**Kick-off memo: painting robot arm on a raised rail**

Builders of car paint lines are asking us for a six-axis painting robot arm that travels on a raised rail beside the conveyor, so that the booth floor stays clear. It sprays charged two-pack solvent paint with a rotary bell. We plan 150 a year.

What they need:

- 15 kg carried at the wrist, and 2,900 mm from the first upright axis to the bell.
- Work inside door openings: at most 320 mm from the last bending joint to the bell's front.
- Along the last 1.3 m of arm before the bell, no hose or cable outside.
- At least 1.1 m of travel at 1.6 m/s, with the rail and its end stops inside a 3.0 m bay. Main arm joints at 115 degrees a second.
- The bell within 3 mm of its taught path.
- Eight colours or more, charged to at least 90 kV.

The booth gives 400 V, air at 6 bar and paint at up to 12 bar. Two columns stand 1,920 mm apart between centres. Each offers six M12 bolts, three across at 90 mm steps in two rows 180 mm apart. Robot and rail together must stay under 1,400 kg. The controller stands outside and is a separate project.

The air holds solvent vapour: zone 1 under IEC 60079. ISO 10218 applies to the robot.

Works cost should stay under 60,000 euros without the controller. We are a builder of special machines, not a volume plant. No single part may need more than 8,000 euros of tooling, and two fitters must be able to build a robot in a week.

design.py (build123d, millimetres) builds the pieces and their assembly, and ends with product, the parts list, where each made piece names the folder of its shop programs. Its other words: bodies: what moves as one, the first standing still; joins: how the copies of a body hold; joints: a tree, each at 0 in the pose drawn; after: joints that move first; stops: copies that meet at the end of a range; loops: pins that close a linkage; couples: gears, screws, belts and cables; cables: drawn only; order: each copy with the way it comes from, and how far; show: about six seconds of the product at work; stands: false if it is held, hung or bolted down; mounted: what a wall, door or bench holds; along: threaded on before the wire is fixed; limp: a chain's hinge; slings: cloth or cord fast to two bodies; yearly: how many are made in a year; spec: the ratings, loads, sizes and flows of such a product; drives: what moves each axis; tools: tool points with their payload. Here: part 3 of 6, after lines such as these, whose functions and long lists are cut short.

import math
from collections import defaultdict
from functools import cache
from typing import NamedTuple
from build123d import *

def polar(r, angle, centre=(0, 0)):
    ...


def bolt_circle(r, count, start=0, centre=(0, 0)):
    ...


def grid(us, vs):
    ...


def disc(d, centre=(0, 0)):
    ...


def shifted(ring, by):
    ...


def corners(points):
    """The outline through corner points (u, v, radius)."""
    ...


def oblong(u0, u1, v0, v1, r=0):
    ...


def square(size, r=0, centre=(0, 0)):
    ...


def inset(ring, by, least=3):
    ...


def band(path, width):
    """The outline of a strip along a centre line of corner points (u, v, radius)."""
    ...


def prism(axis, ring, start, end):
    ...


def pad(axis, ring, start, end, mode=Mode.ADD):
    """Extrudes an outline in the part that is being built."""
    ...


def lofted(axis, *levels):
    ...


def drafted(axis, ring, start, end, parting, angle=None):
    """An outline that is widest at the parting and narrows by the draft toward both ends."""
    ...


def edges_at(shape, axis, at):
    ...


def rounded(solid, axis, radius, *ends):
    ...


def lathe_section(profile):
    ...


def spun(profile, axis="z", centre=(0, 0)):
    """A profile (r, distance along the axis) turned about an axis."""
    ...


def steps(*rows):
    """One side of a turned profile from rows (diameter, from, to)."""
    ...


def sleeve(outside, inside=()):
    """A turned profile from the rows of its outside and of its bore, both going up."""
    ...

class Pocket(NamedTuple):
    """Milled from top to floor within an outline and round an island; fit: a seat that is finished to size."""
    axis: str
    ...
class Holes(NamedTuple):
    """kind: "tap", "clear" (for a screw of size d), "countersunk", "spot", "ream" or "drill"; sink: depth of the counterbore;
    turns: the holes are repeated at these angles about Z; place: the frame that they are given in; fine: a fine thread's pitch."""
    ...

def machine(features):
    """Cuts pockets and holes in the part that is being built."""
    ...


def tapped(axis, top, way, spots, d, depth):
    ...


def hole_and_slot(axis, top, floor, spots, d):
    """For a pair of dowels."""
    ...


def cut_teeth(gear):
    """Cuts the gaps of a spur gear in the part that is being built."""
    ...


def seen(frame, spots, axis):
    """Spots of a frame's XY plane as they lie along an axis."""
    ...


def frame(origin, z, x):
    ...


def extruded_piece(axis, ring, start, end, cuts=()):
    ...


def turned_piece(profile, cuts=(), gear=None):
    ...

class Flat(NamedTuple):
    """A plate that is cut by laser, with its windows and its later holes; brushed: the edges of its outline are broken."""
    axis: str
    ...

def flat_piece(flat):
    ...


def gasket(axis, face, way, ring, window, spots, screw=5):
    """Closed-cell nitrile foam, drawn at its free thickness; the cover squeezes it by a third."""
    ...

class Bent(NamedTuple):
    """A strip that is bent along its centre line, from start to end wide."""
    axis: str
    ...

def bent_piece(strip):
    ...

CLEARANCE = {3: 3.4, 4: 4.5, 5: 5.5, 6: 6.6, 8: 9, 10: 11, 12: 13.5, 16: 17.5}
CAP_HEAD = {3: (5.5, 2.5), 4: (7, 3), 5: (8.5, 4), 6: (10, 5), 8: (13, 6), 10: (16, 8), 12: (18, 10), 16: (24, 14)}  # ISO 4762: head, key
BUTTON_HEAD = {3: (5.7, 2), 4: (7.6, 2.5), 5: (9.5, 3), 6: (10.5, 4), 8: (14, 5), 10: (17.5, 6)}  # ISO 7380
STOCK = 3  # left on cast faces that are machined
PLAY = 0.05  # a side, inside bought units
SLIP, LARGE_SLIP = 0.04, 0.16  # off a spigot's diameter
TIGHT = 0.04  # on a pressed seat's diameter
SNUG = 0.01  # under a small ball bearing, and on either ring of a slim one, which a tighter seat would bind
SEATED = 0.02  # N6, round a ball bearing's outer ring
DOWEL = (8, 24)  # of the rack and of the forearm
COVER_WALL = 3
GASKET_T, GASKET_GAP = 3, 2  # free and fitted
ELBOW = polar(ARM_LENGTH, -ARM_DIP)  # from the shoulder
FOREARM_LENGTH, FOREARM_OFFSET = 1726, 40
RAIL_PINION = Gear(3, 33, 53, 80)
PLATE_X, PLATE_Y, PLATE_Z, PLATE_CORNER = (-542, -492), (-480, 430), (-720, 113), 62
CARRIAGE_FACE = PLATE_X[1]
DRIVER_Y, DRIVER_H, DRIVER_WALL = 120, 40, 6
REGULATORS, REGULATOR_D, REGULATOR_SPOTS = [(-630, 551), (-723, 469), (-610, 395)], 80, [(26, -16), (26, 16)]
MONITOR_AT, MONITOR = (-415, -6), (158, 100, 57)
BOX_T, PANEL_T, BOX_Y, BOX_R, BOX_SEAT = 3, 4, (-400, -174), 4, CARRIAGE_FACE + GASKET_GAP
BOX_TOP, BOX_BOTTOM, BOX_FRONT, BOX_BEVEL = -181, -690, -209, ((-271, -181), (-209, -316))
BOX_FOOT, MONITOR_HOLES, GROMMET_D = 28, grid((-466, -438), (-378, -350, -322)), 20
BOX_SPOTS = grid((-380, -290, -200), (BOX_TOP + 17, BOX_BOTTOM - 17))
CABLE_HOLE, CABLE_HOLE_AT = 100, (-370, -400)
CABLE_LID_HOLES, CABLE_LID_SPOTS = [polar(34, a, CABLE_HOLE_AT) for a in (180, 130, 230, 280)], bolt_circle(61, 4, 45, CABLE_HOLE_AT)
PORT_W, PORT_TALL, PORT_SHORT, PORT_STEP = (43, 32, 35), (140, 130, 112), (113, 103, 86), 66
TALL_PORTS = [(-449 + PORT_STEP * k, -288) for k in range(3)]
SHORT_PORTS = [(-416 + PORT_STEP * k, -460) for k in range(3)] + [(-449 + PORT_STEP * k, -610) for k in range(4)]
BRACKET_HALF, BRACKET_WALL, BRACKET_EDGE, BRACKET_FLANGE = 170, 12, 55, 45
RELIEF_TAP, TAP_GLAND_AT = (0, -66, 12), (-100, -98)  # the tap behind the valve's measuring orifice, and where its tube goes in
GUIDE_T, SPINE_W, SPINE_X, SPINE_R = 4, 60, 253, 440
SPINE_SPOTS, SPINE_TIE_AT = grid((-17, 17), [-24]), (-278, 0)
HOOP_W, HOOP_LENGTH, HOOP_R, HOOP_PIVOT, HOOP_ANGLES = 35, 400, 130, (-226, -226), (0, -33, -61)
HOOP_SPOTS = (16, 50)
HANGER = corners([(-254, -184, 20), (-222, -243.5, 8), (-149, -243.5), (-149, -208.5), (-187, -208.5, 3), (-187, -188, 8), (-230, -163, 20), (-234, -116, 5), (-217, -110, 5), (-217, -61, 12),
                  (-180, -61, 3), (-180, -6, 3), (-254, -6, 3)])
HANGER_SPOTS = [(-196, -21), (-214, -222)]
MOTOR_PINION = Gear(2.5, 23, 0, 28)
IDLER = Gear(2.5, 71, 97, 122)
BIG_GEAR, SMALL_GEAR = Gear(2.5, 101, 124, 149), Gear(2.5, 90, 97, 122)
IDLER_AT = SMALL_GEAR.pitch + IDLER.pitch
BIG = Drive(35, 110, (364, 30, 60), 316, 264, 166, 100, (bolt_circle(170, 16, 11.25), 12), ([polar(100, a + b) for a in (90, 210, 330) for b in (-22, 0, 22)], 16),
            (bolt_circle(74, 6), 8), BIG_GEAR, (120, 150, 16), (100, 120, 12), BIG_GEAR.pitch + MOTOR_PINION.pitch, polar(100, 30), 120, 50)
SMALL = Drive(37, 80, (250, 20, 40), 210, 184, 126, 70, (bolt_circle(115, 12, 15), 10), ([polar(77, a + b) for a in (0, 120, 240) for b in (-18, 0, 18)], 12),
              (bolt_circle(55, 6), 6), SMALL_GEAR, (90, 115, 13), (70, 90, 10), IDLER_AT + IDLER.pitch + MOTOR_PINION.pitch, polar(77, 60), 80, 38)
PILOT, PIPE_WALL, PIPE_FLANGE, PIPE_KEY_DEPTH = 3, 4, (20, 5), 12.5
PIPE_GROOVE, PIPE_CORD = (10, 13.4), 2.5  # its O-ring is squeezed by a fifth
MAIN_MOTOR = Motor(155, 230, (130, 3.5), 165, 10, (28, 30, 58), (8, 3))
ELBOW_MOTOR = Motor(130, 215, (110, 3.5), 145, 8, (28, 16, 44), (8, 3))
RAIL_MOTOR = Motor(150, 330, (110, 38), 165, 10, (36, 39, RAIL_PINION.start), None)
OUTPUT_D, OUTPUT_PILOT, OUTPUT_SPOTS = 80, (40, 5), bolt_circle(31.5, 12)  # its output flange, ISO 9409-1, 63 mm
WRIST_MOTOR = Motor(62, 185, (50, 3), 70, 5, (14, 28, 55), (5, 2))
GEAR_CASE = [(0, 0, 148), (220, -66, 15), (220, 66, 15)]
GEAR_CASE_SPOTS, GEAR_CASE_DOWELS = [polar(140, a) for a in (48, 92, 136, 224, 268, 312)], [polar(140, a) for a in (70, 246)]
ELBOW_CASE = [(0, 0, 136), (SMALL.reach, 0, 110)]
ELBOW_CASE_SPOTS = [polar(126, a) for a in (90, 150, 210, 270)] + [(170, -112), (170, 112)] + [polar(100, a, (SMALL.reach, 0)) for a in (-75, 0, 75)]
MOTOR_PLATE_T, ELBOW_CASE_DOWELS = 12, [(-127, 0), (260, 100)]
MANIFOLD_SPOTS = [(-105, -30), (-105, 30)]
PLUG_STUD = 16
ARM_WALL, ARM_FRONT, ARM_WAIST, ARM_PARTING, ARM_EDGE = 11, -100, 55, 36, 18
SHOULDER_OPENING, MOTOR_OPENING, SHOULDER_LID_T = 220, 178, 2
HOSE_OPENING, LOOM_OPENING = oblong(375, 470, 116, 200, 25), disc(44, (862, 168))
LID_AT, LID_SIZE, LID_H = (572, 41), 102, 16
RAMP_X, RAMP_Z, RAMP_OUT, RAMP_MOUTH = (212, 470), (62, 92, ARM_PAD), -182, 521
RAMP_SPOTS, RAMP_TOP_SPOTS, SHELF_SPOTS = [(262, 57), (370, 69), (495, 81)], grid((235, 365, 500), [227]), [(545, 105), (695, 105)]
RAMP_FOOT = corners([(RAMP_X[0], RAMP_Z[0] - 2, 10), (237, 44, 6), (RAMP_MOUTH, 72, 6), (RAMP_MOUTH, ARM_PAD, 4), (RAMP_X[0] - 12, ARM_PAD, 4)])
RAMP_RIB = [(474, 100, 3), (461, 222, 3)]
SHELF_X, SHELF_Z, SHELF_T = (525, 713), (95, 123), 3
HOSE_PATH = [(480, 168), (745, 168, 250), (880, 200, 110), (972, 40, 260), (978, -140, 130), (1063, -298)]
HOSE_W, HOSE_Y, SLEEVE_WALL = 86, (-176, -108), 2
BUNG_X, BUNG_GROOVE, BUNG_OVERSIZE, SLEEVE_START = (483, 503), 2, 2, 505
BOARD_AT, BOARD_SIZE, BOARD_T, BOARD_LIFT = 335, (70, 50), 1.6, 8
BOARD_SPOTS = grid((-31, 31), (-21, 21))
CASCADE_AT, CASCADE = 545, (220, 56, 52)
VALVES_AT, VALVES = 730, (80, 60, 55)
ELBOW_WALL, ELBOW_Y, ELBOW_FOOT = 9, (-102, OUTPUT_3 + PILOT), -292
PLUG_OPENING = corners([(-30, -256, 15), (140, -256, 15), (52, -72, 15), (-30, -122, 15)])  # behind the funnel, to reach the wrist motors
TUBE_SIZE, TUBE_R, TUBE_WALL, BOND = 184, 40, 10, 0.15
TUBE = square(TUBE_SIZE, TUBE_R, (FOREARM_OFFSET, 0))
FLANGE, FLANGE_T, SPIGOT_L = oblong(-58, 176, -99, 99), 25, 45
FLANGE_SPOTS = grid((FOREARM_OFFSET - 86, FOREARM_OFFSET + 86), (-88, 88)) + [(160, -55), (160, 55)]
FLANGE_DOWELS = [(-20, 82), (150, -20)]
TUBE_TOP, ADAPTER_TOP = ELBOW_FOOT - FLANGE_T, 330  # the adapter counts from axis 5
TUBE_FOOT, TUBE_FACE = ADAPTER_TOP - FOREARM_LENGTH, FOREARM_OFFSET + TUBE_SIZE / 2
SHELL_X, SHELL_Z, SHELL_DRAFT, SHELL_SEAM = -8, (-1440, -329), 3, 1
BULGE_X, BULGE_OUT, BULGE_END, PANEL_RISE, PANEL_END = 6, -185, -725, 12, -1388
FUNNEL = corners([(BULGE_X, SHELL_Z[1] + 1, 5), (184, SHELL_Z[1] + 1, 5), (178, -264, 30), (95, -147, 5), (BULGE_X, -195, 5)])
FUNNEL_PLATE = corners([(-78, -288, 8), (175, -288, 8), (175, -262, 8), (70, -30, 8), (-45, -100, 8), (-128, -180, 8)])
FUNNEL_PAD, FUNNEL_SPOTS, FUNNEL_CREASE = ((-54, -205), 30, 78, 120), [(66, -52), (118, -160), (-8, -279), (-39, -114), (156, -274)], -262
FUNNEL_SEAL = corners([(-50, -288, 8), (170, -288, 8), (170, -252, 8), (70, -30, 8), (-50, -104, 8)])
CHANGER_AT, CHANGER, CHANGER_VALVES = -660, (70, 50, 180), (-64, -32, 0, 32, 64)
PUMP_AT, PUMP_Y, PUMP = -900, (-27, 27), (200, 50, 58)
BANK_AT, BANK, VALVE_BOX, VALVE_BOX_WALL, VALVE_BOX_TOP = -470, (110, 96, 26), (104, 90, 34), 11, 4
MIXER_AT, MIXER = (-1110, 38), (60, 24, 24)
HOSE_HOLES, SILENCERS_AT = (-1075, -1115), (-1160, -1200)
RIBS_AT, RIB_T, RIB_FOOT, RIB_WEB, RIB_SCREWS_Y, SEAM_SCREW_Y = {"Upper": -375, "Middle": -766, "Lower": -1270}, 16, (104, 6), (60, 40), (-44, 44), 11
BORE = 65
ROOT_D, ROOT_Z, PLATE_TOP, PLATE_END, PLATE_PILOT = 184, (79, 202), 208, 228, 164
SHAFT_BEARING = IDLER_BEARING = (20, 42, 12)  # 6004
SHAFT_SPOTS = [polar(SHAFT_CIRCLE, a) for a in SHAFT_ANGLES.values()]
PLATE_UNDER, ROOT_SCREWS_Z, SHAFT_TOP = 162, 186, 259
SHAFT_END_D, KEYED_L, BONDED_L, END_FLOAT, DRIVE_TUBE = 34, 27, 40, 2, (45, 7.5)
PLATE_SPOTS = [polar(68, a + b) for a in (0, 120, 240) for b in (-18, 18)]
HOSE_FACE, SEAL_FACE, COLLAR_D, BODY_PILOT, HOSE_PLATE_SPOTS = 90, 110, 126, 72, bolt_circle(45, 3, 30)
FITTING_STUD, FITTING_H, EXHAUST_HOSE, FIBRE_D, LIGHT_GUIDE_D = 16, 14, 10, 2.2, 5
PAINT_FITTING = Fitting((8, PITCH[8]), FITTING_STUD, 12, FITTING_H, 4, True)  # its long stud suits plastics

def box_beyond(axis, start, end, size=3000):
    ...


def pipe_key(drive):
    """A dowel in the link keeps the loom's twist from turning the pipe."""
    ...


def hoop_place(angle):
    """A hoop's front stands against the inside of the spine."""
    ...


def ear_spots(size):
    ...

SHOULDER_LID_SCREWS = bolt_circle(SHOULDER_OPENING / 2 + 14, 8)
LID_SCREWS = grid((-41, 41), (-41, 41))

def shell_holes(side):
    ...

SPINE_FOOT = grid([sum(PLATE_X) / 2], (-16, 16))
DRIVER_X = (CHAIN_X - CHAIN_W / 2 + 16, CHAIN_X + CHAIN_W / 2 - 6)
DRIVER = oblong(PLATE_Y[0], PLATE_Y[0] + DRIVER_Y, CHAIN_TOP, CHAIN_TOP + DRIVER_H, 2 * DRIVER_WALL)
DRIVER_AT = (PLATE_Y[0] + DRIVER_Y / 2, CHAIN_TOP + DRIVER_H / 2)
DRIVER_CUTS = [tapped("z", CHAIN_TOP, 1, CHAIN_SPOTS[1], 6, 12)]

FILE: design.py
def make_chain_driver():
    with BuildPart() as driver:
        pad("x", DRIVER, *DRIVER_X)
        pad("x", inset(DRIVER, DRIVER_WALL), *DRIVER_X, Mode.SUBTRACT)
        machine(DRIVER_CUTS)
    return driver.part


def make_tube_plug():
    """Its face lies at x = 0."""
    outline = shifted(DRIVER, (-DRIVER_AT[0], -DRIVER_AT[1]))
    with BuildPart() as plug:
        pad("x", outline, -3, 0)
        pad("x", inset(outline, DRIVER_WALL - TIGHT / 2), 0, 12)  # over its ribs
        pad("x", inset(outline, DRIVER_WALL + 2), 0, 12, Mode.SUBTRACT)
    return plug.part


REGULATOR_HOLES = tapped("z", 0, 1, REGULATOR_SPOTS, 6, 10)


def make_pressure_regulator():
    r, lift = REGULATOR_D / 2, REGULATOR_D / 2 + 12
    with BuildPart() as regulator:
        add(spun([(0, -62), (13, -62), (13, -50), (r, -42, -10), (r, 18), (r + 7, 18, 2), (r + 7, 34, 2), (22, 44), (12, 44), (12, 56), (0, 56)], "x", (0, lift)))
        pad("z", oblong(19, 33, -24, 24), 0, 20)
        pad("x", disc(24, (0, lift)), -88, -60)  # the elbow for its hose
        pad("y", disc(18, (-76, lift)), 0, 20)
        machine([REGULATOR_HOLES])
    return regulator.part


EAR_T = 5


def ear_holes(size):
    return Holes("z", EAR_T, 0, ear_spots(size), 5)


def eared_unit(size, edge=5):
    """A bought unit in a closed case, on a foot with two screw holes."""
    length, width, height = size
    with BuildPart() as unit:
        pad("z", oblong(-length / 2, length / 2, -width / 2, width / 2, edge), 0, height)
        chamfer(edges_at(unit.part, "z", height), edge / 2)
        pad("z", oblong(-length / 2 - 15, length / 2 + 15, 1 - width / 2, width / 2 - 1, 4), 0, EAR_T)
        machine([ear_holes(size)])
    return unit.part


TOOTHED_T, LUG_T, LUG_END = 0.7, 1, (22, 3)


def toothed_washer(d):
    """DIN 6798 A, pressed flat; its teeth bite through paint and anodising."""
    with BuildPart() as washer:
        pad("z", disc(2 * d - 1), 0, TOOTHED_T)
        pad("z", disc(d + 0.4), 0, TOOTHED_T, Mode.SUBTRACT)
        for at in bolt_circle(d - 0.5, 12):
            pad("z", disc(1.4, at), 0, TOOTHED_T, Mode.SUBTRACT)
    return washer.part


def make_earth_lug():
    end, r = LUG_END
    with BuildPart() as lug:
        pad("z", [(0, 0, 5.5), (end - 8, 0, 2)], 0, LUG_T)
        pad("x", disc(2 * r - 0.4, (0, r)), end - 9, end)
        pad("z", disc(6.5), 0, LUG_T, Mode.SUBTRACT)
    return lug.part


def make_purge_monitor():
    return eared_unit(MONITOR)


BOX_ENDS = (BOX_BOTTOM - BOX_FOOT - 2, BOX_TOP + BOX_FOOT + 2)
BOX_PATH = [(BOX_SEAT + BOX_T / 2, BOX_ENDS[1]),
            *((u, v, BOX_R + BOX_T / 2) for u, v in ((BOX_SEAT + BOX_T / 2, BOX_TOP), *BOX_BEVEL, (BOX_FRONT, BOX_BOTTOM), (BOX_SEAT + BOX_T / 2, BOX_BOTTOM))),
            (BOX_SEAT + BOX_T / 2, BOX_ENDS[0])]

BOX_WALL = Bent("y", BOX_PATH, BOX_T, BOX_Y[0] + PANEL_T, BOX_Y[1] - BOX_T,
                [Holes("x", BOX_SEAT + BOX_T, BOX_SEAT, BOX_SPOTS, 6), Holes("z", BOX_TOP + BOX_T / 2, BOX_TOP - BOX_T / 2, MONITOR_HOLES, GROMMET_D, "drill")])
# the sides are welded tight all round; their ears close the bends of the feet
BOX_SIDE = corners([(BOX_SEAT, BOX_BOTTOM - 12), (BOX_SEAT + BOX_T, BOX_BOTTOM - 12), (BOX_SEAT + 12, BOX_BOTTOM), *BOX_PATH[4:1:-1],
                    (BOX_SEAT + 12, BOX_TOP), (BOX_SEAT + BOX_T, BOX_TOP + 12), (BOX_SEAT, BOX_TOP + 12)])
BOX_GASKET = gasket("x", CARRIAGE_FACE, 1, oblong(BOX_Y[0] - 4, BOX_Y[1] + 3, *BOX_ENDS, 4), oblong(BOX_Y[0] + 12, BOX_Y[1] - 12, BOX_BOTTOM + 5, BOX_TOP - 5, 6), BOX_SPOTS, 6)
PORTS = [(at, PORT_TALL) for at in TALL_PORTS] + [(at, PORT_SHORT) for at in SHORT_PORTS]


def port_spots(size):
    return grid((-PORT_W[1] / 2, PORT_W[1] / 2), (-size[1] / 2, size[1] / 2))


def port_window(size):
    return oblong(-PORT_W[2] / 2, PORT_W[2] / 2, -size[2] / 2, size[2] / 2, 3)


PORT_PANEL = Flat("y", BOX_SIDE, BOX_Y[0], BOX_Y[0] + PANEL_T, [shifted(port_window(size), at) for at, size in PORTS],
                  [tapped("y", BOX_Y[0], 1, [s for at, size in PORTS for s in shifted(port_spots(size), at)], 4, PANEL_T + 2)], brushed=True)
BOX_BACK = Flat("y", BOX_SIDE, BOX_Y[1] - BOX_T, BOX_Y[1], [disc(CABLE_HOLE, CABLE_HOLE_AT)], brushed=True)
CABLE_LID_Y = BRACKET_HALF + GASKET_GAP
CABLE_LID = Flat("y", disc(CABLE_HOLE + 42, CABLE_HOLE_AT), CABLE_LID_Y, CABLE_LID_Y + BOX_T, [disc(GROMMET_D, at) for at in CABLE_LID_HOLES],
                 [Holes("y", CABLE_LID_Y + BOX_T, CABLE_LID_Y, CABLE_LID_SPOTS, 5)], brushed=True)
CABLE_LID_GASKET = gasket("y", BRACKET_HALF, 1, CABLE_LID.ring, disc(CABLE_HOLE, CABLE_HOLE_AT), CABLE_LID_SPOTS)


def make_box_gasket():
    return flat_piece(BOX_GASKET)


def make_cable_lid_gasket():
    return flat_piece(CABLE_LID_GASKET)


def make_box_wall():
    return bent_piece(BOX_WALL)


def grommet(hole, bore, lip=2):
    """For a wall as thick as the box's, about z = 0; lip: the height of its upper flange."""
    half = BOX_T / 2
    return turned_piece(sleeve([(hole + 4, -half - 2, -half), (hole, -half, half), (hole + 4, half, half + lip)], [(bore, -half - 2, half + lip)]))


def make_grommet():
    return grommet(GROMMET_D, 7)


def make_wide_grommet():
    return grommet(GROMMET_D, 11)


def make_cable_collar():
    """Its thick flange seals the box against the bracket, squeezed by a fifth."""
    return grommet(CABLE_HOLE, CABLE_HOLE - 6, 5)


def make_port_panel():
    return flat_piece(PORT_PANEL)


def make_box_back():
    return flat_piece(BOX_BACK)


def make_cable_lid():
    return flat_piece(CABLE_LID)


def port_holes(size):
    return Holes("z", 4, 0, port_spots(size), 4)


def port(size, bore=0):
    """A rectangular industrial bulkhead connector with its insert or, with a bore, an entry frame for the same cut-out."""
    half, end = PORT_W[0] / 2, size[0] // 2
    mouth = oblong(-half + 1, half - 1, 10 - end, end - 10, 6)
    with BuildPart() as socket:
        pad("z", oblong(-half, half, -size[0] / 2, size[0] / 2, 4), 0, 4)
        pad("z", mouth, 4, 28)
        pad("z", inset(port_window(size), 0.5), 0, -16)
        pad("z", inset(mouth, 3), 28, 20, Mode.SUBTRACT)
        if bore:
            pad("z", disc(bore), 20, -16, Mode.SUBTRACT)
        else:
            for y in range(24 - end, end - 18, 16):
                pad("z", oblong(-9, 9, y - 2, y + 2), 20, 12, Mode.SUBTRACT)
        machine([port_holes(size)])
    return socket.part


def make_tall_port():
    return port(PORT_TALL)


def make_short_port():
    return port(PORT_SHORT)


SHEATH_D = 20


def make_hose_gland():
    return port(PORT_SHORT, SHEATH_D)


SPINE_LOW = PLATE_Z[0] - GUIDE_T / 2


def spine_hole(angle):
    """For the screw that locates a hoop; its head rests on the outside of the spine."""
    centre = (hoop_place(angle).inverse() * Pos(SPINE_X - SPINE_R, 0, SPINE_LOW + SPINE_R)).position
    seat = centre.X + math.sqrt((SPINE_R + GUIDE_T / 2) ** 2 - (abs(centre.Z) - BUTTON_HEAD[5][0] / 2) ** 2) if angle else HOOP_LENGTH + GUIDE_T
    return Holes("x", seat, seat - GUIDE_T - 1, [(0, 0)], 5, place=hoop_place(angle))


SPINE_HOLES, HOOP_THREAD = [spine_hole(angle) for angle in HOOP_ANGLES], tapped("x", HOOP_LENGTH, -1, [(0, 0)], 5, GUIDE_T + 3)
SPINE_TIE = tapped("z", PLATE_Z[0] - GUIDE_T, 1, [SPINE_TIE_AT], 6, GUIDE_T + 3)  # its screw takes a tie for the booth's loom
GUIDE_SPINE = Bent("y", [(SPINE_X, -6), (SPINE_X, SPINE_LOW, SPINE_R), (PLATE_X[0] + 5, SPINE_LOW)], GUIDE_T, -SPINE_W / 2, SPINE_W / 2,
                   [Holes("x", SPINE_X + GUIDE_T / 2, SPINE_X - GUIDE_T / 2, SPINE_SPOTS, 6), Holes("z", PLATE_Z[0] - GUIDE_T, PLATE_Z[0], SPINE_FOOT, 6), *SPINE_HOLES, SPINE_TIE])
HOOP_Y, HOOP_X = BRACKET_HALF + GUIDE_T / 2, HOOP_LENGTH - GUIDE_T / 2
GUIDE_HOOP = Bent("z", [(0, -HOOP_Y), (HOOP_X, -HOOP_Y, HOOP_R), (HOOP_X, HOOP_Y, HOOP_R), (0, HOOP_Y)], GUIDE_T, -HOOP_W / 2, HOOP_W / 2,
                  [Holes("y", side * (BRACKET_HALF + GUIDE_T), side * BRACKET_HALF, grid(HOOP_SPOTS, [0]), 6) for side in (-1, 1)] + [HOOP_THREAD])
GUIDE_HANGER = Flat("y", HANGER, -GUIDE_T / 2, GUIDE_T / 2, cuts=[Holes("y", GUIDE_T / 2, -GUIDE_T / 2, HANGER_SPOTS, 6)], brushed=True)


def make_guide_hanger():
    return flat_piece(GUIDE_HANGER)


def make_guide_spine():
    return bent_piece(GUIDE_SPINE)


def make_guide_hoop():
    return bent_piece(GUIDE_HOOP)


RELIEF_STUD, RELIEF_BORE = 16, 11


def make_purge_valve():
    with BuildPart() as valve:
        revolve(lathe_section([(RELIEF_BORE / 2, -RELIEF_STUD), (8, -RELIEF_STUD), (8, 0), (14, 0), (14, 2), (44, 2), (44, 96, 6), (RELIEF_BORE / 2, 96)]), Axis.Z)
        pad("z", corners([(*p, 3) for p in bolt_circle(60, 6)]), 3, 45)
        pad("y", disc(12, RELIEF_TAP[::2]), RELIEF_TAP[1], -44)
        pad("z", disc(RELIEF_BORE), 0, 96, Mode.SUBTRACT)
    return valve.part


# ================================================================ Main drives
def case_holes(drive):
    return Holes("z", *drive.flange[1:], *drive.case_bolts)


def carrier_holes(drive):
    spots, size = drive.carrier_bolts
    return Holes("z", drive.length - 2, 0, spots, size, sink=drive.length - 2 + 2 * size - drive.bolt_length)


def hub_holes(drive):
    return tapped("z", drive.length, -1, *drive.hub_screws, 2 * drive.hub_screws[1])


CASE_THREADS, CASE_DOWELS = tapped("z", BIG.length, -1, GEAR_CASE_SPOTS, 6, 10), Holes("z", BIG.length, BIG.length - 8, GEAR_CASE_DOWELS, 6, "ream")


def reducer_case(drive):
    """The pin ring, with the outer races of both main bearings."""
    d, start, end = drive.flange
    bore, race, last = drive.carrier + 2 * PLAY, drive.carrier + 12, drive.length
    inside = [(bore, 5, 12), (race, 12, 24), (bore, 24, last - 24), (race, last - 24, last - 12), (bore, last - 12, last)]
    return turned_piece(sleeve([(drive.case - LARGE_SLIP, 5, start), (d, start, end), (drive.case - LARGE_SLIP, end, last)], inside), [case_holes(drive), *[CASE_THREADS, CASE_DOWELS] * (drive is BIG)])


def reducer_carrier(drive):
    """The output, with the cranks and the lobed discs inside it."""
    d, race, last, mid = drive.carrier - LARGE_SLIP, drive.carrier + 12 - 2 * PLAY, drive.length, drive.length - 30
    outside = [(d, 0, 12 + PLAY), (race, 12 + PLAY, 24 - PLAY), (d, 24 - PLAY, last - 24 + PLAY), (race, last - 24 + PLAY, last - 12 - PLAY), (d, last - 12 - PLAY, last - 2)]
    inside = [(drive.pipe + 1, 0, mid - 20 - PLAY), (drive.pipe + 24 + 2 * PLAY, mid - 20 - PLAY, mid - 12 + PLAY), (drive.pipe + 16 + 2 * PLAY, mid - 12 + PLAY, mid - PLAY), (drive.hub + 2 * PLAY, mid - PLAY, last - 2)]
    return turned_piece(sleeve(outside, inside), [carrier_holes(drive), Holes("z", 0, 21, [drive.dowel], 12, "ream")])


def reducer_input(drive):
    """The hollow gear that turns the cranks."""
    mid = drive.length - 30
    outside = [(drive.pipe + 24, mid - 20, mid - 12), (drive.pipe + 16, mid - 12, mid), (drive.hub, mid, drive.length), (drive.pipe + 12 - SLIP, drive.length, drive.length + PILOT)]
    return turned_piece(sleeve(outside, [(drive.pipe + 4, mid - 20, drive.length + PILOT)]), [hub_holes(drive)])


def make_large_reducer_case():
    return reducer_case(BIG)


def make_large_reducer_carrier():
    return reducer_carrier(BIG)


def make_large_reducer_input():
    return reducer_input(BIG)


def make_small_reducer_case():
    return reducer_case(SMALL)


def make_small_reducer_carrier():
    return reducer_carrier(SMALL)


def make_small_reducer_input():
    return reducer_input(SMALL)


def pipe_seal(drive):
    """The O-ring that keeps the grease from the cables: bore, cord."""
    return drive.pipe - 3, PIPE_CORD


def pipe_profile(drive):
    outside = [(drive.pipe + PIPE_FLANGE[0], -PIPE_FLANGE[1], 0), (drive.pipe, 0, PIPE_GROOVE[0]), (pipe_seal(drive)[0], *PIPE_GROOVE), (drive.pipe, PIPE_GROOVE[1], drive.top + 4)]
    return sleeve(outside, [(drive.pipe - 2 * PIPE_WALL, -PIPE_FLANGE[1], drive.top + 4)])


def make_large_cable_pipe():
    return turned_piece(pipe_profile(BIG), [pipe_key(BIG)])


def make_small_cable_pipe():
    return turned_piece(pipe_profile(SMALL), [pipe_key(SMALL)])


def centre_gear_profile(drive):
    gear, journal, end = drive.gear, drive.bearing[0], drive.bearing_at + drive.bearing[2] - 1
    outside = [(drive.hub - 2, drive.length, gear.start), (2 * gear.tip, gear.start, gear.end), (journal + 8, gear.end, drive.bearing_at), (journal + SNUG, drive.bearing_at, end)]
    return sleeve(outside, [(drive.pipe + 12, drive.length, drive.length + PILOT + 1), (drive.pipe + 4, drive.length + PILOT + 1, end)])


def centre_gear_holes(drive):
    return Holes("z", drive.gear.end, drive.length, *drive.hub_screws, sink=drive.hub_screws[1] + 2)


def make_large_centre_gear():
    return turned_piece(centre_gear_profile(BIG), [centre_gear_holes(BIG)], BIG_GEAR)


def make_small_centre_gear():
    return turned_piece(centre_gear_profile(SMALL), [centre_gear_holes(SMALL)], SMALL_GEAR)


def keyway(motor):
    """DIN 6885: width, and depth from the axis."""
    return motor.key[0], motor.shaft[0] / 2 + motor.key[1] + 0.3


def pinion_profile(gear, motor):
    return sleeve([(2 * gear.tip, gear.start, gear.end)], [(motor.shaft[0], gear.start, gear.end)])


def keyed_pinion(gear, motor):
    width, depth = keyway(motor)
    with BuildPart() as pinion:
        revolve(lathe_section(pinion_profile(gear, motor)), Axis.Z)
        cut_teeth(gear)
        pad("z", oblong(0, depth, -width / 2, width / 2), gear.start, gear.end, Mode.SUBTRACT)
    return pinion.part


def make_motor_pinion():
    return keyed_pinion(MOTOR_PINION, MAIN_MOTOR)


PINION_TAIL = RAIL_PINION.start - OUTPUT_PILOT[1]
RAIL_PINION_BLANK = sleeve([(OUTPUT_PILOT[0] - SEATED, PINION_TAIL, RAIL_PINION.start), (2 * RAIL_PINION.tip, RAIL_PINION.start, RAIL_PINION.end)], [(25, PINION_TAIL, RAIL_PINION.end)])
RAIL_PINION_SCREWS = Holes("z", RAIL_PINION.end, RAIL_PINION.start, OUTPUT_SPOTS, 6, sink=7)  # they grip to 880 N m, twice the peak
OUTPUT_THREADS = tapped("z", RAIL_PINION.start, -1, OUTPUT_SPOTS, 6, 12)


def make_rail_pinion():
    return turned_piece(RAIL_PINION_BLANK, [RAIL_PINION_SCREWS], RAIL_PINION)


IDLER_Z = (IDLER.start - 1.5, IDLER.end + 1.5)
IDLER_SEATS = (IDLER_Z[0], IDLER_Z[1] - IDLER_BEARING[2])
IDLER_BORE = IDLER_BEARING[1] - SEATED
IDLER_GEAR = sleeve([(62, IDLER_Z[0], IDLER.start), (2 * IDLER.tip, IDLER.start, IDLER.end), (62, IDLER.end, IDLER_Z[1])],
                    [(IDLER_BORE, IDLER_Z[0], IDLER_Z[0] + IDLER_BEARING[2]), (36, IDLER_Z[0] + IDLER_BEARING[2], IDLER_SEATS[1]), (IDLER_BORE, IDLER_SEATS[1], IDLER_Z[1])])
PLATE_FACE = SMALL.length + MOTOR_PLATE_T
IDLER_PIN = sleeve([(20 + TIGHT, SMALL.length + 0.5, PLATE_FACE), (26, PLATE_FACE, IDLER_Z[0]), (20 + SNUG, IDLER_Z[0], IDLER_Z[1]), (19, IDLER_Z[1], IDLER_Z[1] + 1.3), (20, IDLER_Z[1] + 1.3, IDLER_Z[1] + 4)])


def make_idler():
    return turned_piece(IDLER_GEAR, gear=IDLER)


def make_idler_pin():
    return turned_piece(IDLER_PIN)


def bearing_seats(drive):
    """In a gear case: the seat of the centre gear's bearing, a relief over its inner ring, and the seal's bore."""
    floor = drive.bearing_at + drive.bearing[2]
    return [Pocket("z", drive.bearing_at - 1, floor, disc(drive.bearing[1] - SNUG), fit=True), Pocket("z", floor, floor + 1, disc(drive.bearing[1] - 8)),
            Pocket("z", floor + 1, drive.top + STOCK + 0.5, disc(drive.seal[1]), fit=True)]


def grease_ports(drive):
    """Inlet and outlet. The faces between reducer, gear case and motor are joined with flange sealant."""
    return Holes("z", drive.top, drive.bearing_at + 1, bolt_circle(drive.gear.pitch - 18, 2, 90), 8, "tap")


PRINT = 25  # how far core prints stand out


def cored(skin, *hollows):
    with BuildPart() as casting:
        add(skin)
        for hollow in hollows:
            add(hollow, mode=Mode.SUBTRACT)
    return casting.part


def case_skin(outline, start, drive):
    return drafted("z", outline, start - STOCK, drive.top + STOCK, start - STOCK)


def case_core(room, start, drive):
    """With its prints."""
    parting = start - STOCK
    return (drafted("z", inset(room, STOCK), parting - PRINT, drive.bearing_at - 1 - STOCK, parting, 3)
            + drafted("z", disc(drive.seal[1] - 2 * STOCK), start, drive.top + PRINT, start, 3))


GEAR_ROOM, PINION_ROOM = disc(BIG.carrier + 2), disc(110, (BIG.reach, 0))
GEAR_CASE_SCREWS = Holes("z", BIG.top, BIG.length, GEAR_CASE_SPOTS, 6)
GEAR_CASE_CUTS = [
    Pocket("z", BIG.length - STOCK, BIG.length, inset(GEAR_CASE, -12)), Pocket("z", BIG.length, BIG.bearing_at - 1, GEAR_ROOM), *bearing_seats(BIG),
    Pocket("z", BIG.top + STOCK, BIG.top, inset(GEAR_CASE, -12)), Pocket("z", BIG.top, BIG.top - 4, disc(MAIN_MOTOR.spigot[0], (BIG.reach, 0)), fit=True),
    Pocket("z", BIG.top - 4, BIG.length + 3.5, PINION_ROOM), GEAR_CASE_SCREWS, *hole_and_slot("z", BIG.length, BIG.length + 9, GEAR_CASE_DOWELS, 6),
    tapped("z", BIG.top, -1, shifted(MAIN_MOTOR.spots, (BIG.reach, 0)), 10, 19), tapped("z", BIG.top, -1, MANIFOLD_SPOTS, 5, 12), grease_ports(BIG)]


def gear_case_core():
    return case_core(GEAR_ROOM, BIG.length, BIG) + drafted("z", inset(PINION_ROOM, STOCK), BIG.length + 3.5 + STOCK, BIG.top + PRINT, BIG.length)


def gear_case_casting():
    return cored(case_skin(GEAR_CASE, BIG.length, BIG), gear_case_core())


def make_gear_case():
    with BuildPart() as case:
        add(gear_case_casting())
        machine(GEAR_CASE_CUTS)
    return case.part


ELBOW_ROOM = [(0, 0, 118), (IDLER_AT, 0, 96), (SMALL.reach, 0, 38), (IDLER_AT, 0, 96)]
ELBOW_CASE_SCREWS = Holes("z", SMALL.top, PLATE_FACE, ELBOW_CASE_SPOTS, 6)
ELBOW_CASE_CUTS = [
    Pocket("z", PLATE_FACE - STOCK, PLATE_FACE, inset(ELBOW_CASE, -12)), Pocket("z", PLATE_FACE, SMALL.bearing_at - 1, ELBOW_ROOM), *bearing_seats(SMALL),
    Pocket("z", SMALL.bearing_at - 1, SMALL.top - 14, disc(44, (SMALL.reach, 0))), Pocket("z", SMALL.bearing_at - 1, SMALL.top - 19, disc(36, (IDLER_AT, 0))),
    Pocket("z", SMALL.top + STOCK, SMALL.top, inset(ELBOW_CASE, -12)), ELBOW_CASE_SCREWS, grease_ports(SMALL),
    *hole_and_slot("z", PLATE_FACE, PLATE_FACE + 11, ELBOW_CASE_DOWELS, 6)]


def elbow_case_casting():
    return cored(case_skin(ELBOW_CASE, PLATE_FACE, SMALL), case_core(ELBOW_ROOM, PLATE_FACE, SMALL))


def make_elbow_gear_case():
    with BuildPart() as case:
        add(elbow_case_casting())
        machine(ELBOW_CASE_CUTS)
    return case.part


# The plate draws off over the centre gear with its motor and idler; the reducer and the forearm stay bolted.
MOTOR_PLATE = Flat("z", ELBOW_CASE, SMALL.length, PLATE_FACE, [disc(2 * SMALL_GEAR.tip + 3), disc(ELBOW_MOTOR.spigot[0] - 4, (SMALL.reach, 0))], [
    Pocket("z", SMALL.length, SMALL.length + 4, disc(ELBOW_MOTOR.spigot[0], (SMALL.reach, 0)), fit=True), Holes("z", SMALL.length, PLATE_FACE + 1, [(IDLER_AT, 0)], 20, "ream"),
    Holes("z", SMALL.length, PLATE_FACE, ELBOW_CASE_SPOTS, 6), tapped("z", SMALL.length, 1, shifted(ELBOW_MOTOR.spots, (SMALL.reach, 0)), 8, MOTOR_PLATE_T + 3),
    Holes("z", SMALL.length, PLATE_FACE + 1, ELBOW_CASE_DOWELS, 6, "ream")])


def make_motor_plate():
    return flat_piece(MOTOR_PLATE)


def motor_holes(motor):
    return Holes("z", -motor.screw - 4, 0, motor.spots, motor.screw)


def motor_body(motor):
    return motor.circle - CAP_HEAD[motor.screw][0] - 3


def rotor_rows(motor, play):
    d, body, n = motor.shaft[0] + 6, motor_body(motor), motor.length
    return [(d + 2 * play, -0.92 * n - play, -0.55 * n - play), (0.55 * body + 2 * play, -0.55 * n - play, -0.15 * n + play), (d + 2 * play, -0.15 * n + play, motor.spigot[1] if play else motor.shaft[1])]


SOCKET_THREAD, SOCKET_END, SOCKET_NUT, PLUG_D, PLUG_L = (23, 1), 76, 10, 27, 54  # M23 circular connectors


def socket_spot(motor, side):
    """side 1: power and brake; -1: encoder."""
    return polar(0.37 * motor_body(motor), 90 - 30 * side)


# A main motor's sockets are angled, so that its plugs lie flat under the cover; z points out of each, from the start of its thread.
ANGLED_SOCKETS = {side: frame((socket_spot(MAIN_MOTOR, side)[0], SOCKET_END - SOCKET_NUT, 21 - MAIN_MOTOR.length), (0, 1, 0), (1, 0, 0)) for side in (1, -1)}


def motor_case(motor):
    """Flange, stator, brake and encoder, with the sockets for power and feedback beside the encoder."""
    body, n, foot = motor_body(motor), motor.length, motor.screw + 4
    rows = [(0.6 * body, -n, -0.84 * n), (body - 4, -0.84 * n, -0.64 * n), (body - 8, -0.64 * n, -0.63 * n), (body, -0.63 * n, -foot / 2), (motor.spigot[0] - SLIP, -foot / 2, motor.spigot[1])]
    with BuildPart() as case:
        pad("z", square(motor.flange), -foot, 0)
        pad("z", disc(motor.circle + 2 * motor.screw + 4), -foot, 0, Mode.INTERSECT)
        revolve(lathe_section(sleeve(rows)), Axis.Z)
        for side, socket in ANGLED_SOCKETS.items():
            x, y = socket_spot(motor, side)
            pad("z", disc(0.18 * body, (x, y)), -0.84 * n, -0.97 * n)
            if motor is MAIN_MOTOR:
                pad("y", disc(SOCKET_THREAD[0], (x, socket.position.Z)), y, SOCKET_END)
        revolve(lathe_section([(r, z, 0) for r, z in sleeve(rotor_rows(motor, PLAY))]), Axis.Z, mode=Mode.SUBTRACT)
        machine([motor_holes(motor)])
    return case.part


def make_motor_plug():
    profile = [(0, SOCKET_NUT), (SOCKET_THREAD[0] / 2, SOCKET_NUT), (SOCKET_THREAD[0] / 2, 0), *steps((PLUG_D, 0, 18), (PLUG_D - 3, 18, 42), (PLUG_D - 7, 42, PLUG_L)), (0, PLUG_L)]
    return turned_piece(profile)


END_SCREW = 10


def shaft_thread(motor):
    return tapped("z", motor.shaft[2] - 0.3, -1, [(0, 0)], END_SCREW, 21)


def motor_shaft(motor):
    """Rotor, shaft and key."""
    (d, start, end), (width, height) = motor.shaft, motor.key
    with BuildPart() as shaft:
        revolve(lathe_section(sleeve(rotor_rows(motor, 0) + [(d - 0.01, start, end - 0.3)])), Axis.Z)
        pad("x", oblong(0.01 - width / 2, width / 2 - 0.01, start + 2, end - 2, width / 2 - 0.1), 0, d / 2 + height)
        machine([shaft_thread(motor)] * (d > 20))
    return shaft.part


def make_main_motor():
    return motor_case(MAIN_MOTOR)


def make_main_motor_shaft():
    return motor_shaft(MAIN_MOTOR)


def make_elbow_motor():
    return motor_case(ELBOW_MOTOR)


def make_elbow_motor_shaft():
    return motor_shaft(ELBOW_MOTOR)


def make_rail_motor():
    return motor_case(RAIL_MOTOR)


def make_rail_motor_shaft():
    face = RAIL_PINION.start
    return turned_piece(sleeve(rotor_rows(RAIL_MOTOR, 0) + [(OUTPUT_D, *RAIL_MOTOR.shaft[1:])]), [Pocket("z", face, PINION_TAIL - 1, disc(OUTPUT_PILOT[0])), OUTPUT_THREADS])


def make_wrist_motor():
    return motor_case(WRIST_MOTOR)


def make_wrist_motor_shaft():
    return motor_shaft(WRIST_MOTOR)


WASHER_T = 3


def end_washer_profile(motor):
    return sleeve([(motor.shaft[0] + 7, 0, WASHER_T)], [(CLEARANCE[END_SCREW], 0, WASHER_T)])


def make_end_washer():
    return turned_piece(end_washer_profile(MAIN_MOTOR))


def inner_ring(size):
    bore, outside, width = size
    mid = (bore + outside) / 2
    return turned_piece(sleeve([(mid - 0.6, 0, width / 3), (mid + 2, width / 3, 2 * width / 3), (mid - 0.6, 2 * width / 3, width)], [(bore, 0, width)]))


def outer_ring(size):
    bore, outside, width = size
    mid, a, b = (bore + outside) / 2, width / 3 - PLAY, 2 * width / 3 + PLAY
    return turned_piece(sleeve([(outside, 0, width)], [(mid + 0.6, 0, a), (mid + 2 + 2 * PLAY, a, b), (mid + 0.6, b, width)]))


def small_ring(size, outer):
    bore, outside, width = size
    between, a, b = bore + 0.32 * (outside - bore), width / 2 - 0.8, width / 2 + 0.8
    if outer:
        profile = sleeve([(outside, 0, width)], [(between + 0.5, 0, a), (between - 0.6, a, b), (between + 0.5, b, width)])
    else:
        profile = sleeve([(between, 0, a - PLAY), (between - 0.6 - 2 * PLAY, a - PLAY, b + PLAY), (between, b + PLAY, width)], [(bore, 0, width)])
    return turned_piece([(r, z, 0.3 if r == outside / 2 else 0) for r, z in profile])


def lip_seal(size):
    shaft, outside, width = (size[0] / 2, size[1] / 2, size[2])
    return turned_piece([(shaft, 2), (shaft + 3, 1), (shaft + 3, width - 2.5), (outside - 2, width - 2.5), (outside - 2, 0), (outside, 0), (outside, width), (shaft + 1.5, width, 0), (shaft + 1.5, 6), (shaft, 3.5)])


def shaft_circlip(groove, thickness, lug, back, hole, wide, gap):
    """DIN 471, as it sits in its groove."""
    inner, across = groove / 2, gap / 2 + wide / 2
    with BuildPart() as ring:
        with BuildSketch() as flat:
            with Locations((0, 0.2 * back)):
                Circle(inner + 0.8 * back)  # off centre: the ring thins towards its lugs
            with Locations((-across, -0.6 * inner), (across, -0.6 * inner)):
                Rectangle(wide, inner + lug, align=(Align.CENTER, Align.MAX))
            Circle(inner + lug, mode=Mode.INTERSECT)
            Circle(inner, mode=Mode.SUBTRACT)
            Rectangle(gap, inner + 2 * lug, align=(Align.CENTER, Align.MAX), mode=Mode.SUBTRACT)
            fillet(flat.vertices(), 0.15 * back)
            down = math.sqrt((inner + lug - hole) ** 2 - across ** 2)
            with Locations((-across, -down), (across, -down)):
                Circle(hole / 2, mode=Mode.SUBTRACT)  # for the pliers
        extrude(amount=thickness)
    return ring.part


MANIFOLD_HOLES = Holes("z", 20, 0, MANIFOLD_SPOTS, 5)


def make_purge_manifold():
    x = MANIFOLD_SPOTS[0][0]
    with BuildPart() as manifold:
        pad("z", oblong(x - 11, x + 11, -38, 38, 3), 0, 20)
        for y in (-15, 0, 15):  # push-in ports
            pad("z", disc(12, (x, y)), 20, 32)
            pad("z", disc(6, (x, y)), 32, 12, Mode.SUBTRACT)
        machine([MANIFOLD_HOLES])
    return manifold.part


# ================================================================ Fittings of the main arm
SHOULDER_LID_Y, RAMP_SEAT, FUNNEL_SEAT = ARM_WAIST + GASKET_GAP, ARM_FRONT - GASKET_GAP, ELBOW_Y[0] - GASKET_GAP
SHOULDER_LID = Flat("y", disc(SHOULDER_OPENING + 50), SHOULDER_LID_Y, SHOULDER_LID_Y + SHOULDER_LID_T, cuts=[Holes("y", SHOULDER_LID_Y + SHOULDER_LID_T, SHOULDER_LID_Y, SHOULDER_LID_SCREWS, 5)],
                    brushed=True)
LID_HOLES = Holes("z", LID_H, 0, LID_SCREWS, 5, sink=LID_H - 4)
RAMP_HOLES, RAMP_TOP_HOLES = Holes("y", RAMP_SEAT - COVER_WALL, RAMP_SEAT, RAMP_SPOTS, 5), Holes("y", RAMP_OUT, RAMP_SEAT, RAMP_TOP_SPOTS, 5, sink=RAMP_SEAT - RAMP_OUT - 4)
SHOULDER_GASKET = gasket("y", ARM_WAIST, 1, SHOULDER_LID.ring, disc(SHOULDER_OPENING), SHOULDER_LID_SCREWS)
SERVICE_GASKET = gasket("y", ARM_FRONT, -1, square(LID_SIZE, 8, LID_AT), square(LID_SIZE - 36, 15, LID_AT), shifted(LID_SCREWS, LID_AT))
RAMP_GASKET = gasket("y", ARM_FRONT, -1, RAMP_FOOT, inset(HOSE_OPENING, -8), RAMP_SPOTS + RAMP_TOP_SPOTS)
FUNNEL_GASKET = gasket("y", ELBOW_Y[0], -1, FUNNEL_SEAL, PLUG_OPENING, FUNNEL_SPOTS)
HOSE_SHELF = Bent("x", [(ARM_FRONT - SHELF_T / 2, SHELF_Z[0]), (ARM_FRONT - SHELF_T / 2, SHELF_Z[1], 2 * SHELF_T), (HOSE_Y[0], SHELF_Z[1])], SHELF_T, *SHELF_X,
                  [Holes("y", ARM_FRONT - SHELF_T, ARM_FRONT, SHELF_SPOTS, 5)])


def make_shoulder_lid():
    return flat_piece(SHOULDER_LID)


def make_shoulder_gasket():
    return flat_piece(SHOULDER_GASKET)


def make_service_gasket():
    return flat_piece(SERVICE_GASKET)


def make_ramp_gasket():
    return flat_piece(RAMP_GASKET)


def make_funnel_gasket():
    return flat_piece(FUNNEL_GASKET)


def make_service_lid():
    with BuildPart() as lid:
        add(lofted("z", (square(LID_SIZE, 8), 0), (square(LID_SIZE, 8), 4), (square(LID_SIZE - 18, 8), LID_H)))
        pad("z", square(LID_SIZE - 36, 15), 0, LID_H - COVER_WALL, Mode.SUBTRACT)
        machine([LID_HOLES])
    return lid.part


def make_hose_shelf():
    return bent_piece(HOSE_SHELF)


def hose_room(play):
    return prism("y", band(HOSE_PATH, HOSE_W + 2 * play), HOSE_Y[0] - play, HOSE_Y[1] + play)


def make_hose_band():
    with BuildPart() as hoses:
        add(hose_room(0))
        add([hose_room(-SLEEVE_WALL), box_beyond("x", 0, SLEEVE_START)], mode=Mode.SUBTRACT)
    return hoses.part


BUNG_SEAT = inset(oblong(*HOSE_Y, HOSE_PATH[0][1] - HOSE_W / 2, HOSE_PATH[0][1] + HOSE_W / 2), -BUNG_GROOVE)


def make_hose_ramp():
    (start, knee), (low, high, top), wall = RAMP_X, RAMP_Z, COVER_WALL
    side = corners([(start, low, 12), (knee, high), (RAMP_MOUTH, high, 4), (RAMP_MOUTH, top, 4), (start - 12, top, 4)])
    plan = corners([(start - 30, RAMP_SEAT), (start - 30, RAMP_SEAT - 2), (knee, RAMP_OUT), (RAMP_MOUTH + 20, RAMP_OUT), (RAMP_MOUTH + 20, RAMP_SEAT)])
    hollow = prism("y", inset(side, wall), RAMP_SEAT - wall, RAMP_OUT) & prism("z", shifted(plan, (0, wall + 0.2)), 0, 300) & box_beyond("x", start + 10, knee + 10)
    with BuildPart() as ramp:
        add(prism("y", side, RAMP_SEAT, RAMP_OUT) & prism("z", plan, 0, 300))
        pad("y", RAMP_FOOT, RAMP_SEAT, RAMP_SEAT - wall)
        for rib in (RAMP_RIB, oblong(RAMP_MOUTH - 6, RAMP_MOUTH, high + 4, top - 4)):
            pad("y", rib, RAMP_OUT + 5, RAMP_OUT - 2)
        add(hollow - [prism("y", disc(18, at), RAMP_SEAT, RAMP_OUT) for at in RAMP_TOP_SPOTS], mode=Mode.SUBTRACT)
        pad("y", RAMP_GASKET.windows[0], RAMP_SEAT, RAMP_SEAT - wall, Mode.SUBTRACT)
        add(hose_room(0), mode=Mode.SUBTRACT)
        pad("x", BUNG_SEAT, *BUNG_X, Mode.SUBTRACT)
        machine([RAMP_HOLES, RAMP_TOP_HOLES])
    return ramp.part


FUNNEL_HOLES = Holes("y", FUNNEL_SEAT - COVER_WALL, FUNNEL_SEAT, FUNNEL_SPOTS, 5)

def make_hose_funnel():
    """Its plate is the lid of the elbow housing; the hoses pass outside it."""
    face, wall = FUNNEL_SEAT, COVER_WALL
    at, tilt, width, length = FUNNEL_PAD
    plate = seen(Pos(at[0], 0, at[1]) * Rot(0, -tilt, 0) * Rot(90, 0, 0), oblong(-width / 2, width / 2, -length / 2, length / 2, 10), "y")
    slope = Plane((0, BULGE_OUT, FUNNEL_CREASE), z_dir=(0, 1, -0.03))
    with BuildPart() as funnel:
        add(rounded(prism("y", FUNNEL, face, BULGE_OUT), "y", 4, BULGE_OUT))
        split(bisect_by=slope, keep=Keep.TOP)
        pad("y", FUNNEL_PLATE, face, face - wall)
        add(lofted("y", (plate, face), (plate, face - 5), (inset(plate, 8), face - 10)))
        add(prism("y", inset(FUNNEL, wall), face - wall, BULGE_OUT + wall).split(slope.offset(wall), Keep.TOP), mode=Mode.SUBTRACT)
        pad("y", oblong(BULGE_X + 28, 165, SHELL_Z[1] - 1, SHELL_Z[1] + 10), face - wall, BULGE_OUT + 8, Mode.SUBTRACT)
        pad("y", disc(12, FUNNEL_SPOTS[-1]), BULGE_OUT, BULGE_OUT + 2 * wall, Mode.SUBTRACT)  # to reach that screw
        add(hose_room(0).moved(Pos(-ELBOW[0], 0, -ELBOW[1])), mode=Mode.SUBTRACT)
        machine([FUNNEL_HOLES])
    return funnel.part


def make_cascade():
    return eared_unit(CASCADE, 12)


VALVES_SOCKET = (-VALVES[0] / 2 - 6, -18, 42)


def make_proportional_valves():
    with BuildPart() as valves:
        add(eared_unit(VALVES))
        pad("x", disc(12, VALVES_SOCKET[1:]), VALVES_SOCKET[0], 0)  # its M12 socket
    return valves.part


BOARD_HOLE = 3.2


def make_speed_board():
    return flat_piece(Flat("z", oblong(-BOARD_SIZE[0] / 2, BOARD_SIZE[0] / 2, -BOARD_SIZE[1] / 2, BOARD_SIZE[1] / 2), 0, BOARD_T, [disc(BOARD_HOLE, s) for s in BOARD_SPOTS]))


STANDOFF_STUD, STANDOFF_HOLE = 6, tapped("z", BOARD_LIFT, -1, [(0, 0)], 3, 5.5)


def make_standoff():
    with BuildPart() as standoff:
        pad("z", corners(bolt_circle(3.17, 6)), 0, BOARD_LIFT)
        pad("z", disc(3), 0, -STANDOFF_STUD)
        pad("z", disc(3), BOARD_LIFT, BOARD_LIFT - STANDOFF_HOLE.depth, Mode.SUBTRACT)
    return standoff.part


# ================================================================ Forearm
TUBE_INSIDE = inset(TUBE, TUBE_WALL)
SPIGOT, SPIGOT_ROOM = inset(TUBE_INSIDE, BOND), inset(TUBE_INSIDE, 6)
MOTOR_SPOTS = shifted(SHAFT_SPOTS, (FOREARM_OFFSET, 0))
FLANGE_BOLTS = Holes("z", TUBE_TOP, ELBOW_FOOT, FLANGE_SPOTS, 10)
SHAFT_ROOM = DRIVE_TUBE[0] + 2
FLANGE_CUTS = [Pocket("z", TUBE_TOP - SPIGOT_L, TUBE_TOP, inset(FLANGE, -24), SPIGOT), Pocket("z", TUBE_TOP - SPIGOT_L, ELBOW_FOOT - 15, SPIGOT_ROOM),
               Pocket("z", TUBE_TOP - SPIGOT_L, ELBOW_FOOT - 15, disc(SHAFT_ROOM, MOTOR_SPOTS[0])), FLANGE_BOLTS,
               *hole_and_slot("z", ELBOW_FOOT, ELBOW_FOOT - DOWEL[1] / 2 - 1, FLANGE_DOWELS, DOWEL[0]),
               *(Pocket("z", ELBOW_FOOT, ELBOW_FOOT - 15.5, disc(WRIST_MOTOR.spigot[0], at), fit=True) for at in MOTOR_SPOTS),
               tapped("z", ELBOW_FOOT, -1, [s for at in MOTOR_SPOTS for s in shifted(WRIST_MOTOR.spots, at)], 5, 13)]


def make_root_flange():
    return extruded_piece("z", FLANGE, ELBOW_FOOT, TUBE_TOP - SPIGOT_L, FLANGE_CUTS)


def on_tube(z, y=0):
    return frame((TUBE_FACE, y, z), (1, 0, 0), (0, 0, 1))


CHANGER_SCREWS = Holes("z", CHANGER[1], 0, [(-81, -22), (81, 22)], 5, sink=10)
SILENCER_SEAT = tapped("x", TUBE_FACE, -1, grid([0], SILENCERS_AT), 16, TUBE_WALL + 4)
TUBE_CUTS = [SILENCER_SEAT, *(tapped("y", side * TUBE_SIZE / 2, -side, shell_holes(side).spots, 5, TUBE_WALL + 2) for side in (-1, 1)),
             tapped("x", TUBE_FACE, -1, seen(on_tube(CHANGER_AT), CHANGER_SCREWS.spots, "x") + seen(on_tube(*MIXER_AT), ear_spots(MIXER), "x"), 5, TUBE_WALL + 2),
             tapped("x", TUBE_FACE, -1, [s for y in PUMP_Y for s in seen(on_tube(PUMP_AT, y), ear_spots(PUMP), "x")] + seen(on_tube(BANK_AT), ear_spots(BANK), "x"), 5, TUBE_WALL + 2),
             tapped("x", TUBE_FACE, -1, grid(RIB_SCREWS_Y, RIBS_AT.values()), 5, TUBE_WALL + 2),
             Holes("x", TUBE_FACE, TUBE_FACE - TUBE_WALL, grid([0], HOSE_HOLES), 25, "drill")]


def make_forearm_beam():
    with BuildPart() as beam:
        pad("z", TUBE, TUBE_FOOT, TUBE_TOP)
        pad("z", TUBE_INSIDE, TUBE_FOOT, TUBE_TOP, Mode.SUBTRACT)
        machine(TUBE_CUTS)
    return beam.part


def centred(ring):
    return shifted(ring, (-FOREARM_OFFSET, 0))


ADAPTER_FLOOR, ADAPTER_END = PLATE_END + 20, ADAPTER_TOP + SPIGOT_L
ADAPTER_RELIEF = 0.3  # of its rim, so that the pinion plate bears only on the face that the screws go into
ADAPTER_RIM = PLATE_TOP + ADAPTER_RELIEF


def adapter_core():
    return (drafted("z", centred(SPIGOT_ROOM), ADAPTER_FLOOR, ADAPTER_END + STOCK + PRINT, ADAPTER_END + STOCK)
            + [prism("z", disc(SHAFT_ROOM + 5, at), ADAPTER_FLOOR, ADAPTER_TOP - 6) for at in SHAFT_SPOTS])


def adapter_skin():
    foot, top, parting = ADAPTER_RIM - STOCK, ADAPTER_END + STOCK, ADAPTER_TOP + STOCK
    with BuildPart() as skin:
        add(drafted("z", centred(TUBE), foot, parting, parting))
        add(spun([(0, foot), (ROOT_D / 2 - 3, foot), (ROOT_D / 2 + 27, foot + 76), (ROOT_D / 2 + 27, top), (0, top)]), mode=Mode.INTERSECT)
        add(drafted("z", inset(centred(SPIGOT), -STOCK), parting, top, parting))
        add(drafted("z", oblong(-TUBE_SIZE / 2 - 3, -60, -60, 60, 16), ADAPTER_TOP - 36, parting, parting))  # a low pad under the joint
        add(drafted("z", disc(PLATE_PILOT - 2 * STOCK), foot, PLATE_END - STOCK, foot, 3), mode=Mode.SUBTRACT)
    return skin.part


def adapter_casting():
    return cored(adapter_skin(), adapter_core())


ADAPTER_CUTS = [Pocket("z", ADAPTER_END + STOCK, ADAPTER_END, inset(centred(TUBE), -6)), Pocket("z", ADAPTER_END, ADAPTER_TOP, inset(centred(TUBE), -16), centred(SPIGOT)),
                Pocket("z", ADAPTER_END, ADAPTER_TOP - 8, disc(SHAFT_ROOM, SHAFT_SPOTS[0])),
                Pocket("z", ADAPTER_RIM - STOCK, ADAPTER_RIM, disc(ROOT_D + 24)),
                Pocket("z", ADAPTER_RIM, PLATE_END, disc(PLATE_PILOT), fit=True), Pocket("z", PLATE_END, ADAPTER_FLOOR + 1, disc(BORE + 1)),
                *(Pocket("z", PLATE_END, ADAPTER_FLOOR + 1, disc(SHAFT_END_D + 2, at)) for at in SHAFT_SPOTS), tapped("z", PLATE_END, 1, PLATE_SPOTS, 6, 14)]


def make_wrist_adapter():
    with BuildPart() as adapter:
        add(adapter_casting())
        machine(ADAPTER_CUTS)
    return adapter.part


SHAFT_END = sleeve([(SHAFT_END_D, 0, KEYED_L), (DRIVE_TUBE[0] - 2 * DRIVE_TUBE[1] - 0.2, KEYED_L, KEYED_L + BONDED_L)], [(WRIST_MOTOR.shaft[0], 0, KEYED_L), (25, KEYED_L, KEYED_L + BONDED_L)])
DRIVE_TUBE_Z = (SHAFT_TOP - FOREARM_LENGTH, ELBOW_FOOT - WRIST_MOTOR.shaft[2] - END_FLOAT)


def make_shaft_end():
    width, depth = keyway(WRIST_MOTOR)
    with BuildPart() as end:
        revolve(lathe_section(SHAFT_END), Axis.Z)
        pad("z", oblong(0, depth, -width / 2, width / 2), 0, KEYED_L, Mode.SUBTRACT)
    return end.part


def make_drive_tube():
    with BuildPart() as tube:
        pad("z", disc(DRIVE_TUBE[0]), *DRIVE_TUBE_Z)
        pad("z", disc(DRIVE_TUBE[0] - 2 * DRIVE_TUBE[1]), *DRIVE_TUBE_Z, Mode.SUBTRACT)
    return tube.part


CHANGER_BLOCK = oblong(-CHANGER[2] / 2, CHANGER[2] / 2, -CHANGER[0] / 2, CHANGER[0] / 2)
VALVE_STUD, VALVE_SEATS = 20, [tapped("y", side * CHANGER[0] / 2, -side, grid(CHANGER_VALVES, [CHANGER[1] / 2]), 10, 22) for side in (-1, 1)]
CHANGER_INLETS = tapped("z", CHANGER[1], -1, grid(CHANGER_VALVES, (-12, 12)), 8, FITTING_STUD + 2)  # each opens into the room round a valve's needle
CHANGER_OUTLET, CHANGER_END = (tapped("x", side * CHANGER[2] / 2, -side, [(0, CHANGER[1] / 2)], 8, FITTING_STUD + 2) for side in (-1, 1))
CHANGER_CUTS = [*(end._replace(floor=0, d=end.drill, kind="drill") for end in (CHANGER_OUTLET, CHANGER_END)), CHANGER_OUTLET, CHANGER_END, *VALVE_SEATS,
                Holes("y", CHANGER[0] / 2, -8, VALVE_SEATS[0].spots, 3.5, "drill"),  # the needles' seats
                CHANGER_INLETS, CHANGER_SCREWS]


def make_colour_changer():
    return extruded_piece("z", CHANGER_BLOCK, 0, CHANGER[1], CHANGER_CUTS)


def make_paint_valve():
    """Drawn shut, its needle on the seat."""
    return turned_piece(sleeve([(5, -VALVE_STUD - 7.8, -VALVE_STUD), (10, -VALVE_STUD, 0), (22, 0, 10), (28, 10, 40), (10, 40, 48)]))


def hose_fitting(size):
    """It seals by a ring under its body."""
    end = HOSE_FACE - SEAL_FACE if size.nose else -size.stud
    with BuildPart() as fitting:
        revolve(lathe_section(sleeve([(size.nose, end, -size.stud)] * bool(size.nose) + [(size.thread[0], -size.stud, 0), (size.d - 0.5 * size.hexagon, 0, size.height)])), Axis.Z)
        if size.hexagon:
            pad("z", corners(bolt_circle(size.d / math.sqrt(3), 6)), 0, 5)
        pad("z", disc(size.bore), end, size.height, Mode.SUBTRACT)
    return fitting.part


def make_silencer():
    """Of porous plastic; an exhaust hose is pushed into its stud."""
    return turned_piece(sleeve([(16, -TUBE_WALL, 0), (30, 0, 56)]), [Holes("z", -TUBE_WALL, 46, [(0, 0)], EXHAUST_HOSE, "drill")])


def make_screw_plug():
    return socket_screw(8, PLUG_STUD, [(4, 0), (6.5, 0, 0), (6.5, 3, 0.5)], 4, 3, 4)


def make_mixer():
    return eared_unit(MIXER, 4)


PUMP_INLET, PUMP_FLUSH, PUMP_RELIEF, PUMP_SENSOR, PUMP_VALVE = (-70, 14), (-70, -12), (-89, -12), (-89, 12), (16, 14)
PUMP_PORT, HARDENER_VALVE, HARDENER_INLET = PAINT_FITTING.ports("z", PUMP[2], -1, [PUMP_INLET]), (20, 44), (22, 0, 24)


def make_dosing_pump():
    """The relief valve opens from outlet to inlet at 12 bar; the flush valve lets solvent in before the gears."""
    length, width, height = PUMP
    with BuildPart() as pump:
        pad("z", oblong(-length / 2 - 15, length / 2 + 15, 1 - width / 2, width / 2 - 1, 4), 0, EAR_T)
        pad("x", oblong(-width / 2, width / 2, 0, height, 3), -length / 2, 40 - length / 2)  # the plates round the pair of gears
        pad("x", disc(26, (0, 32)), 40 - length / 2, 70 - length / 2)
        pad("x", oblong(2 - width / 2, width / 2 - 2, 2, height - 2, 10), 70 - length / 2, length / 2)  # its servomotor
        for at in (PUMP_FLUSH, PUMP_RELIEF, PUMP_SENSOR):
            pad("z", disc(PUMP_VALVE[0], at), height, height + PUMP_VALVE[1])
        machine([ear_holes(PUMP), PUMP_PORT])
    return pump.part
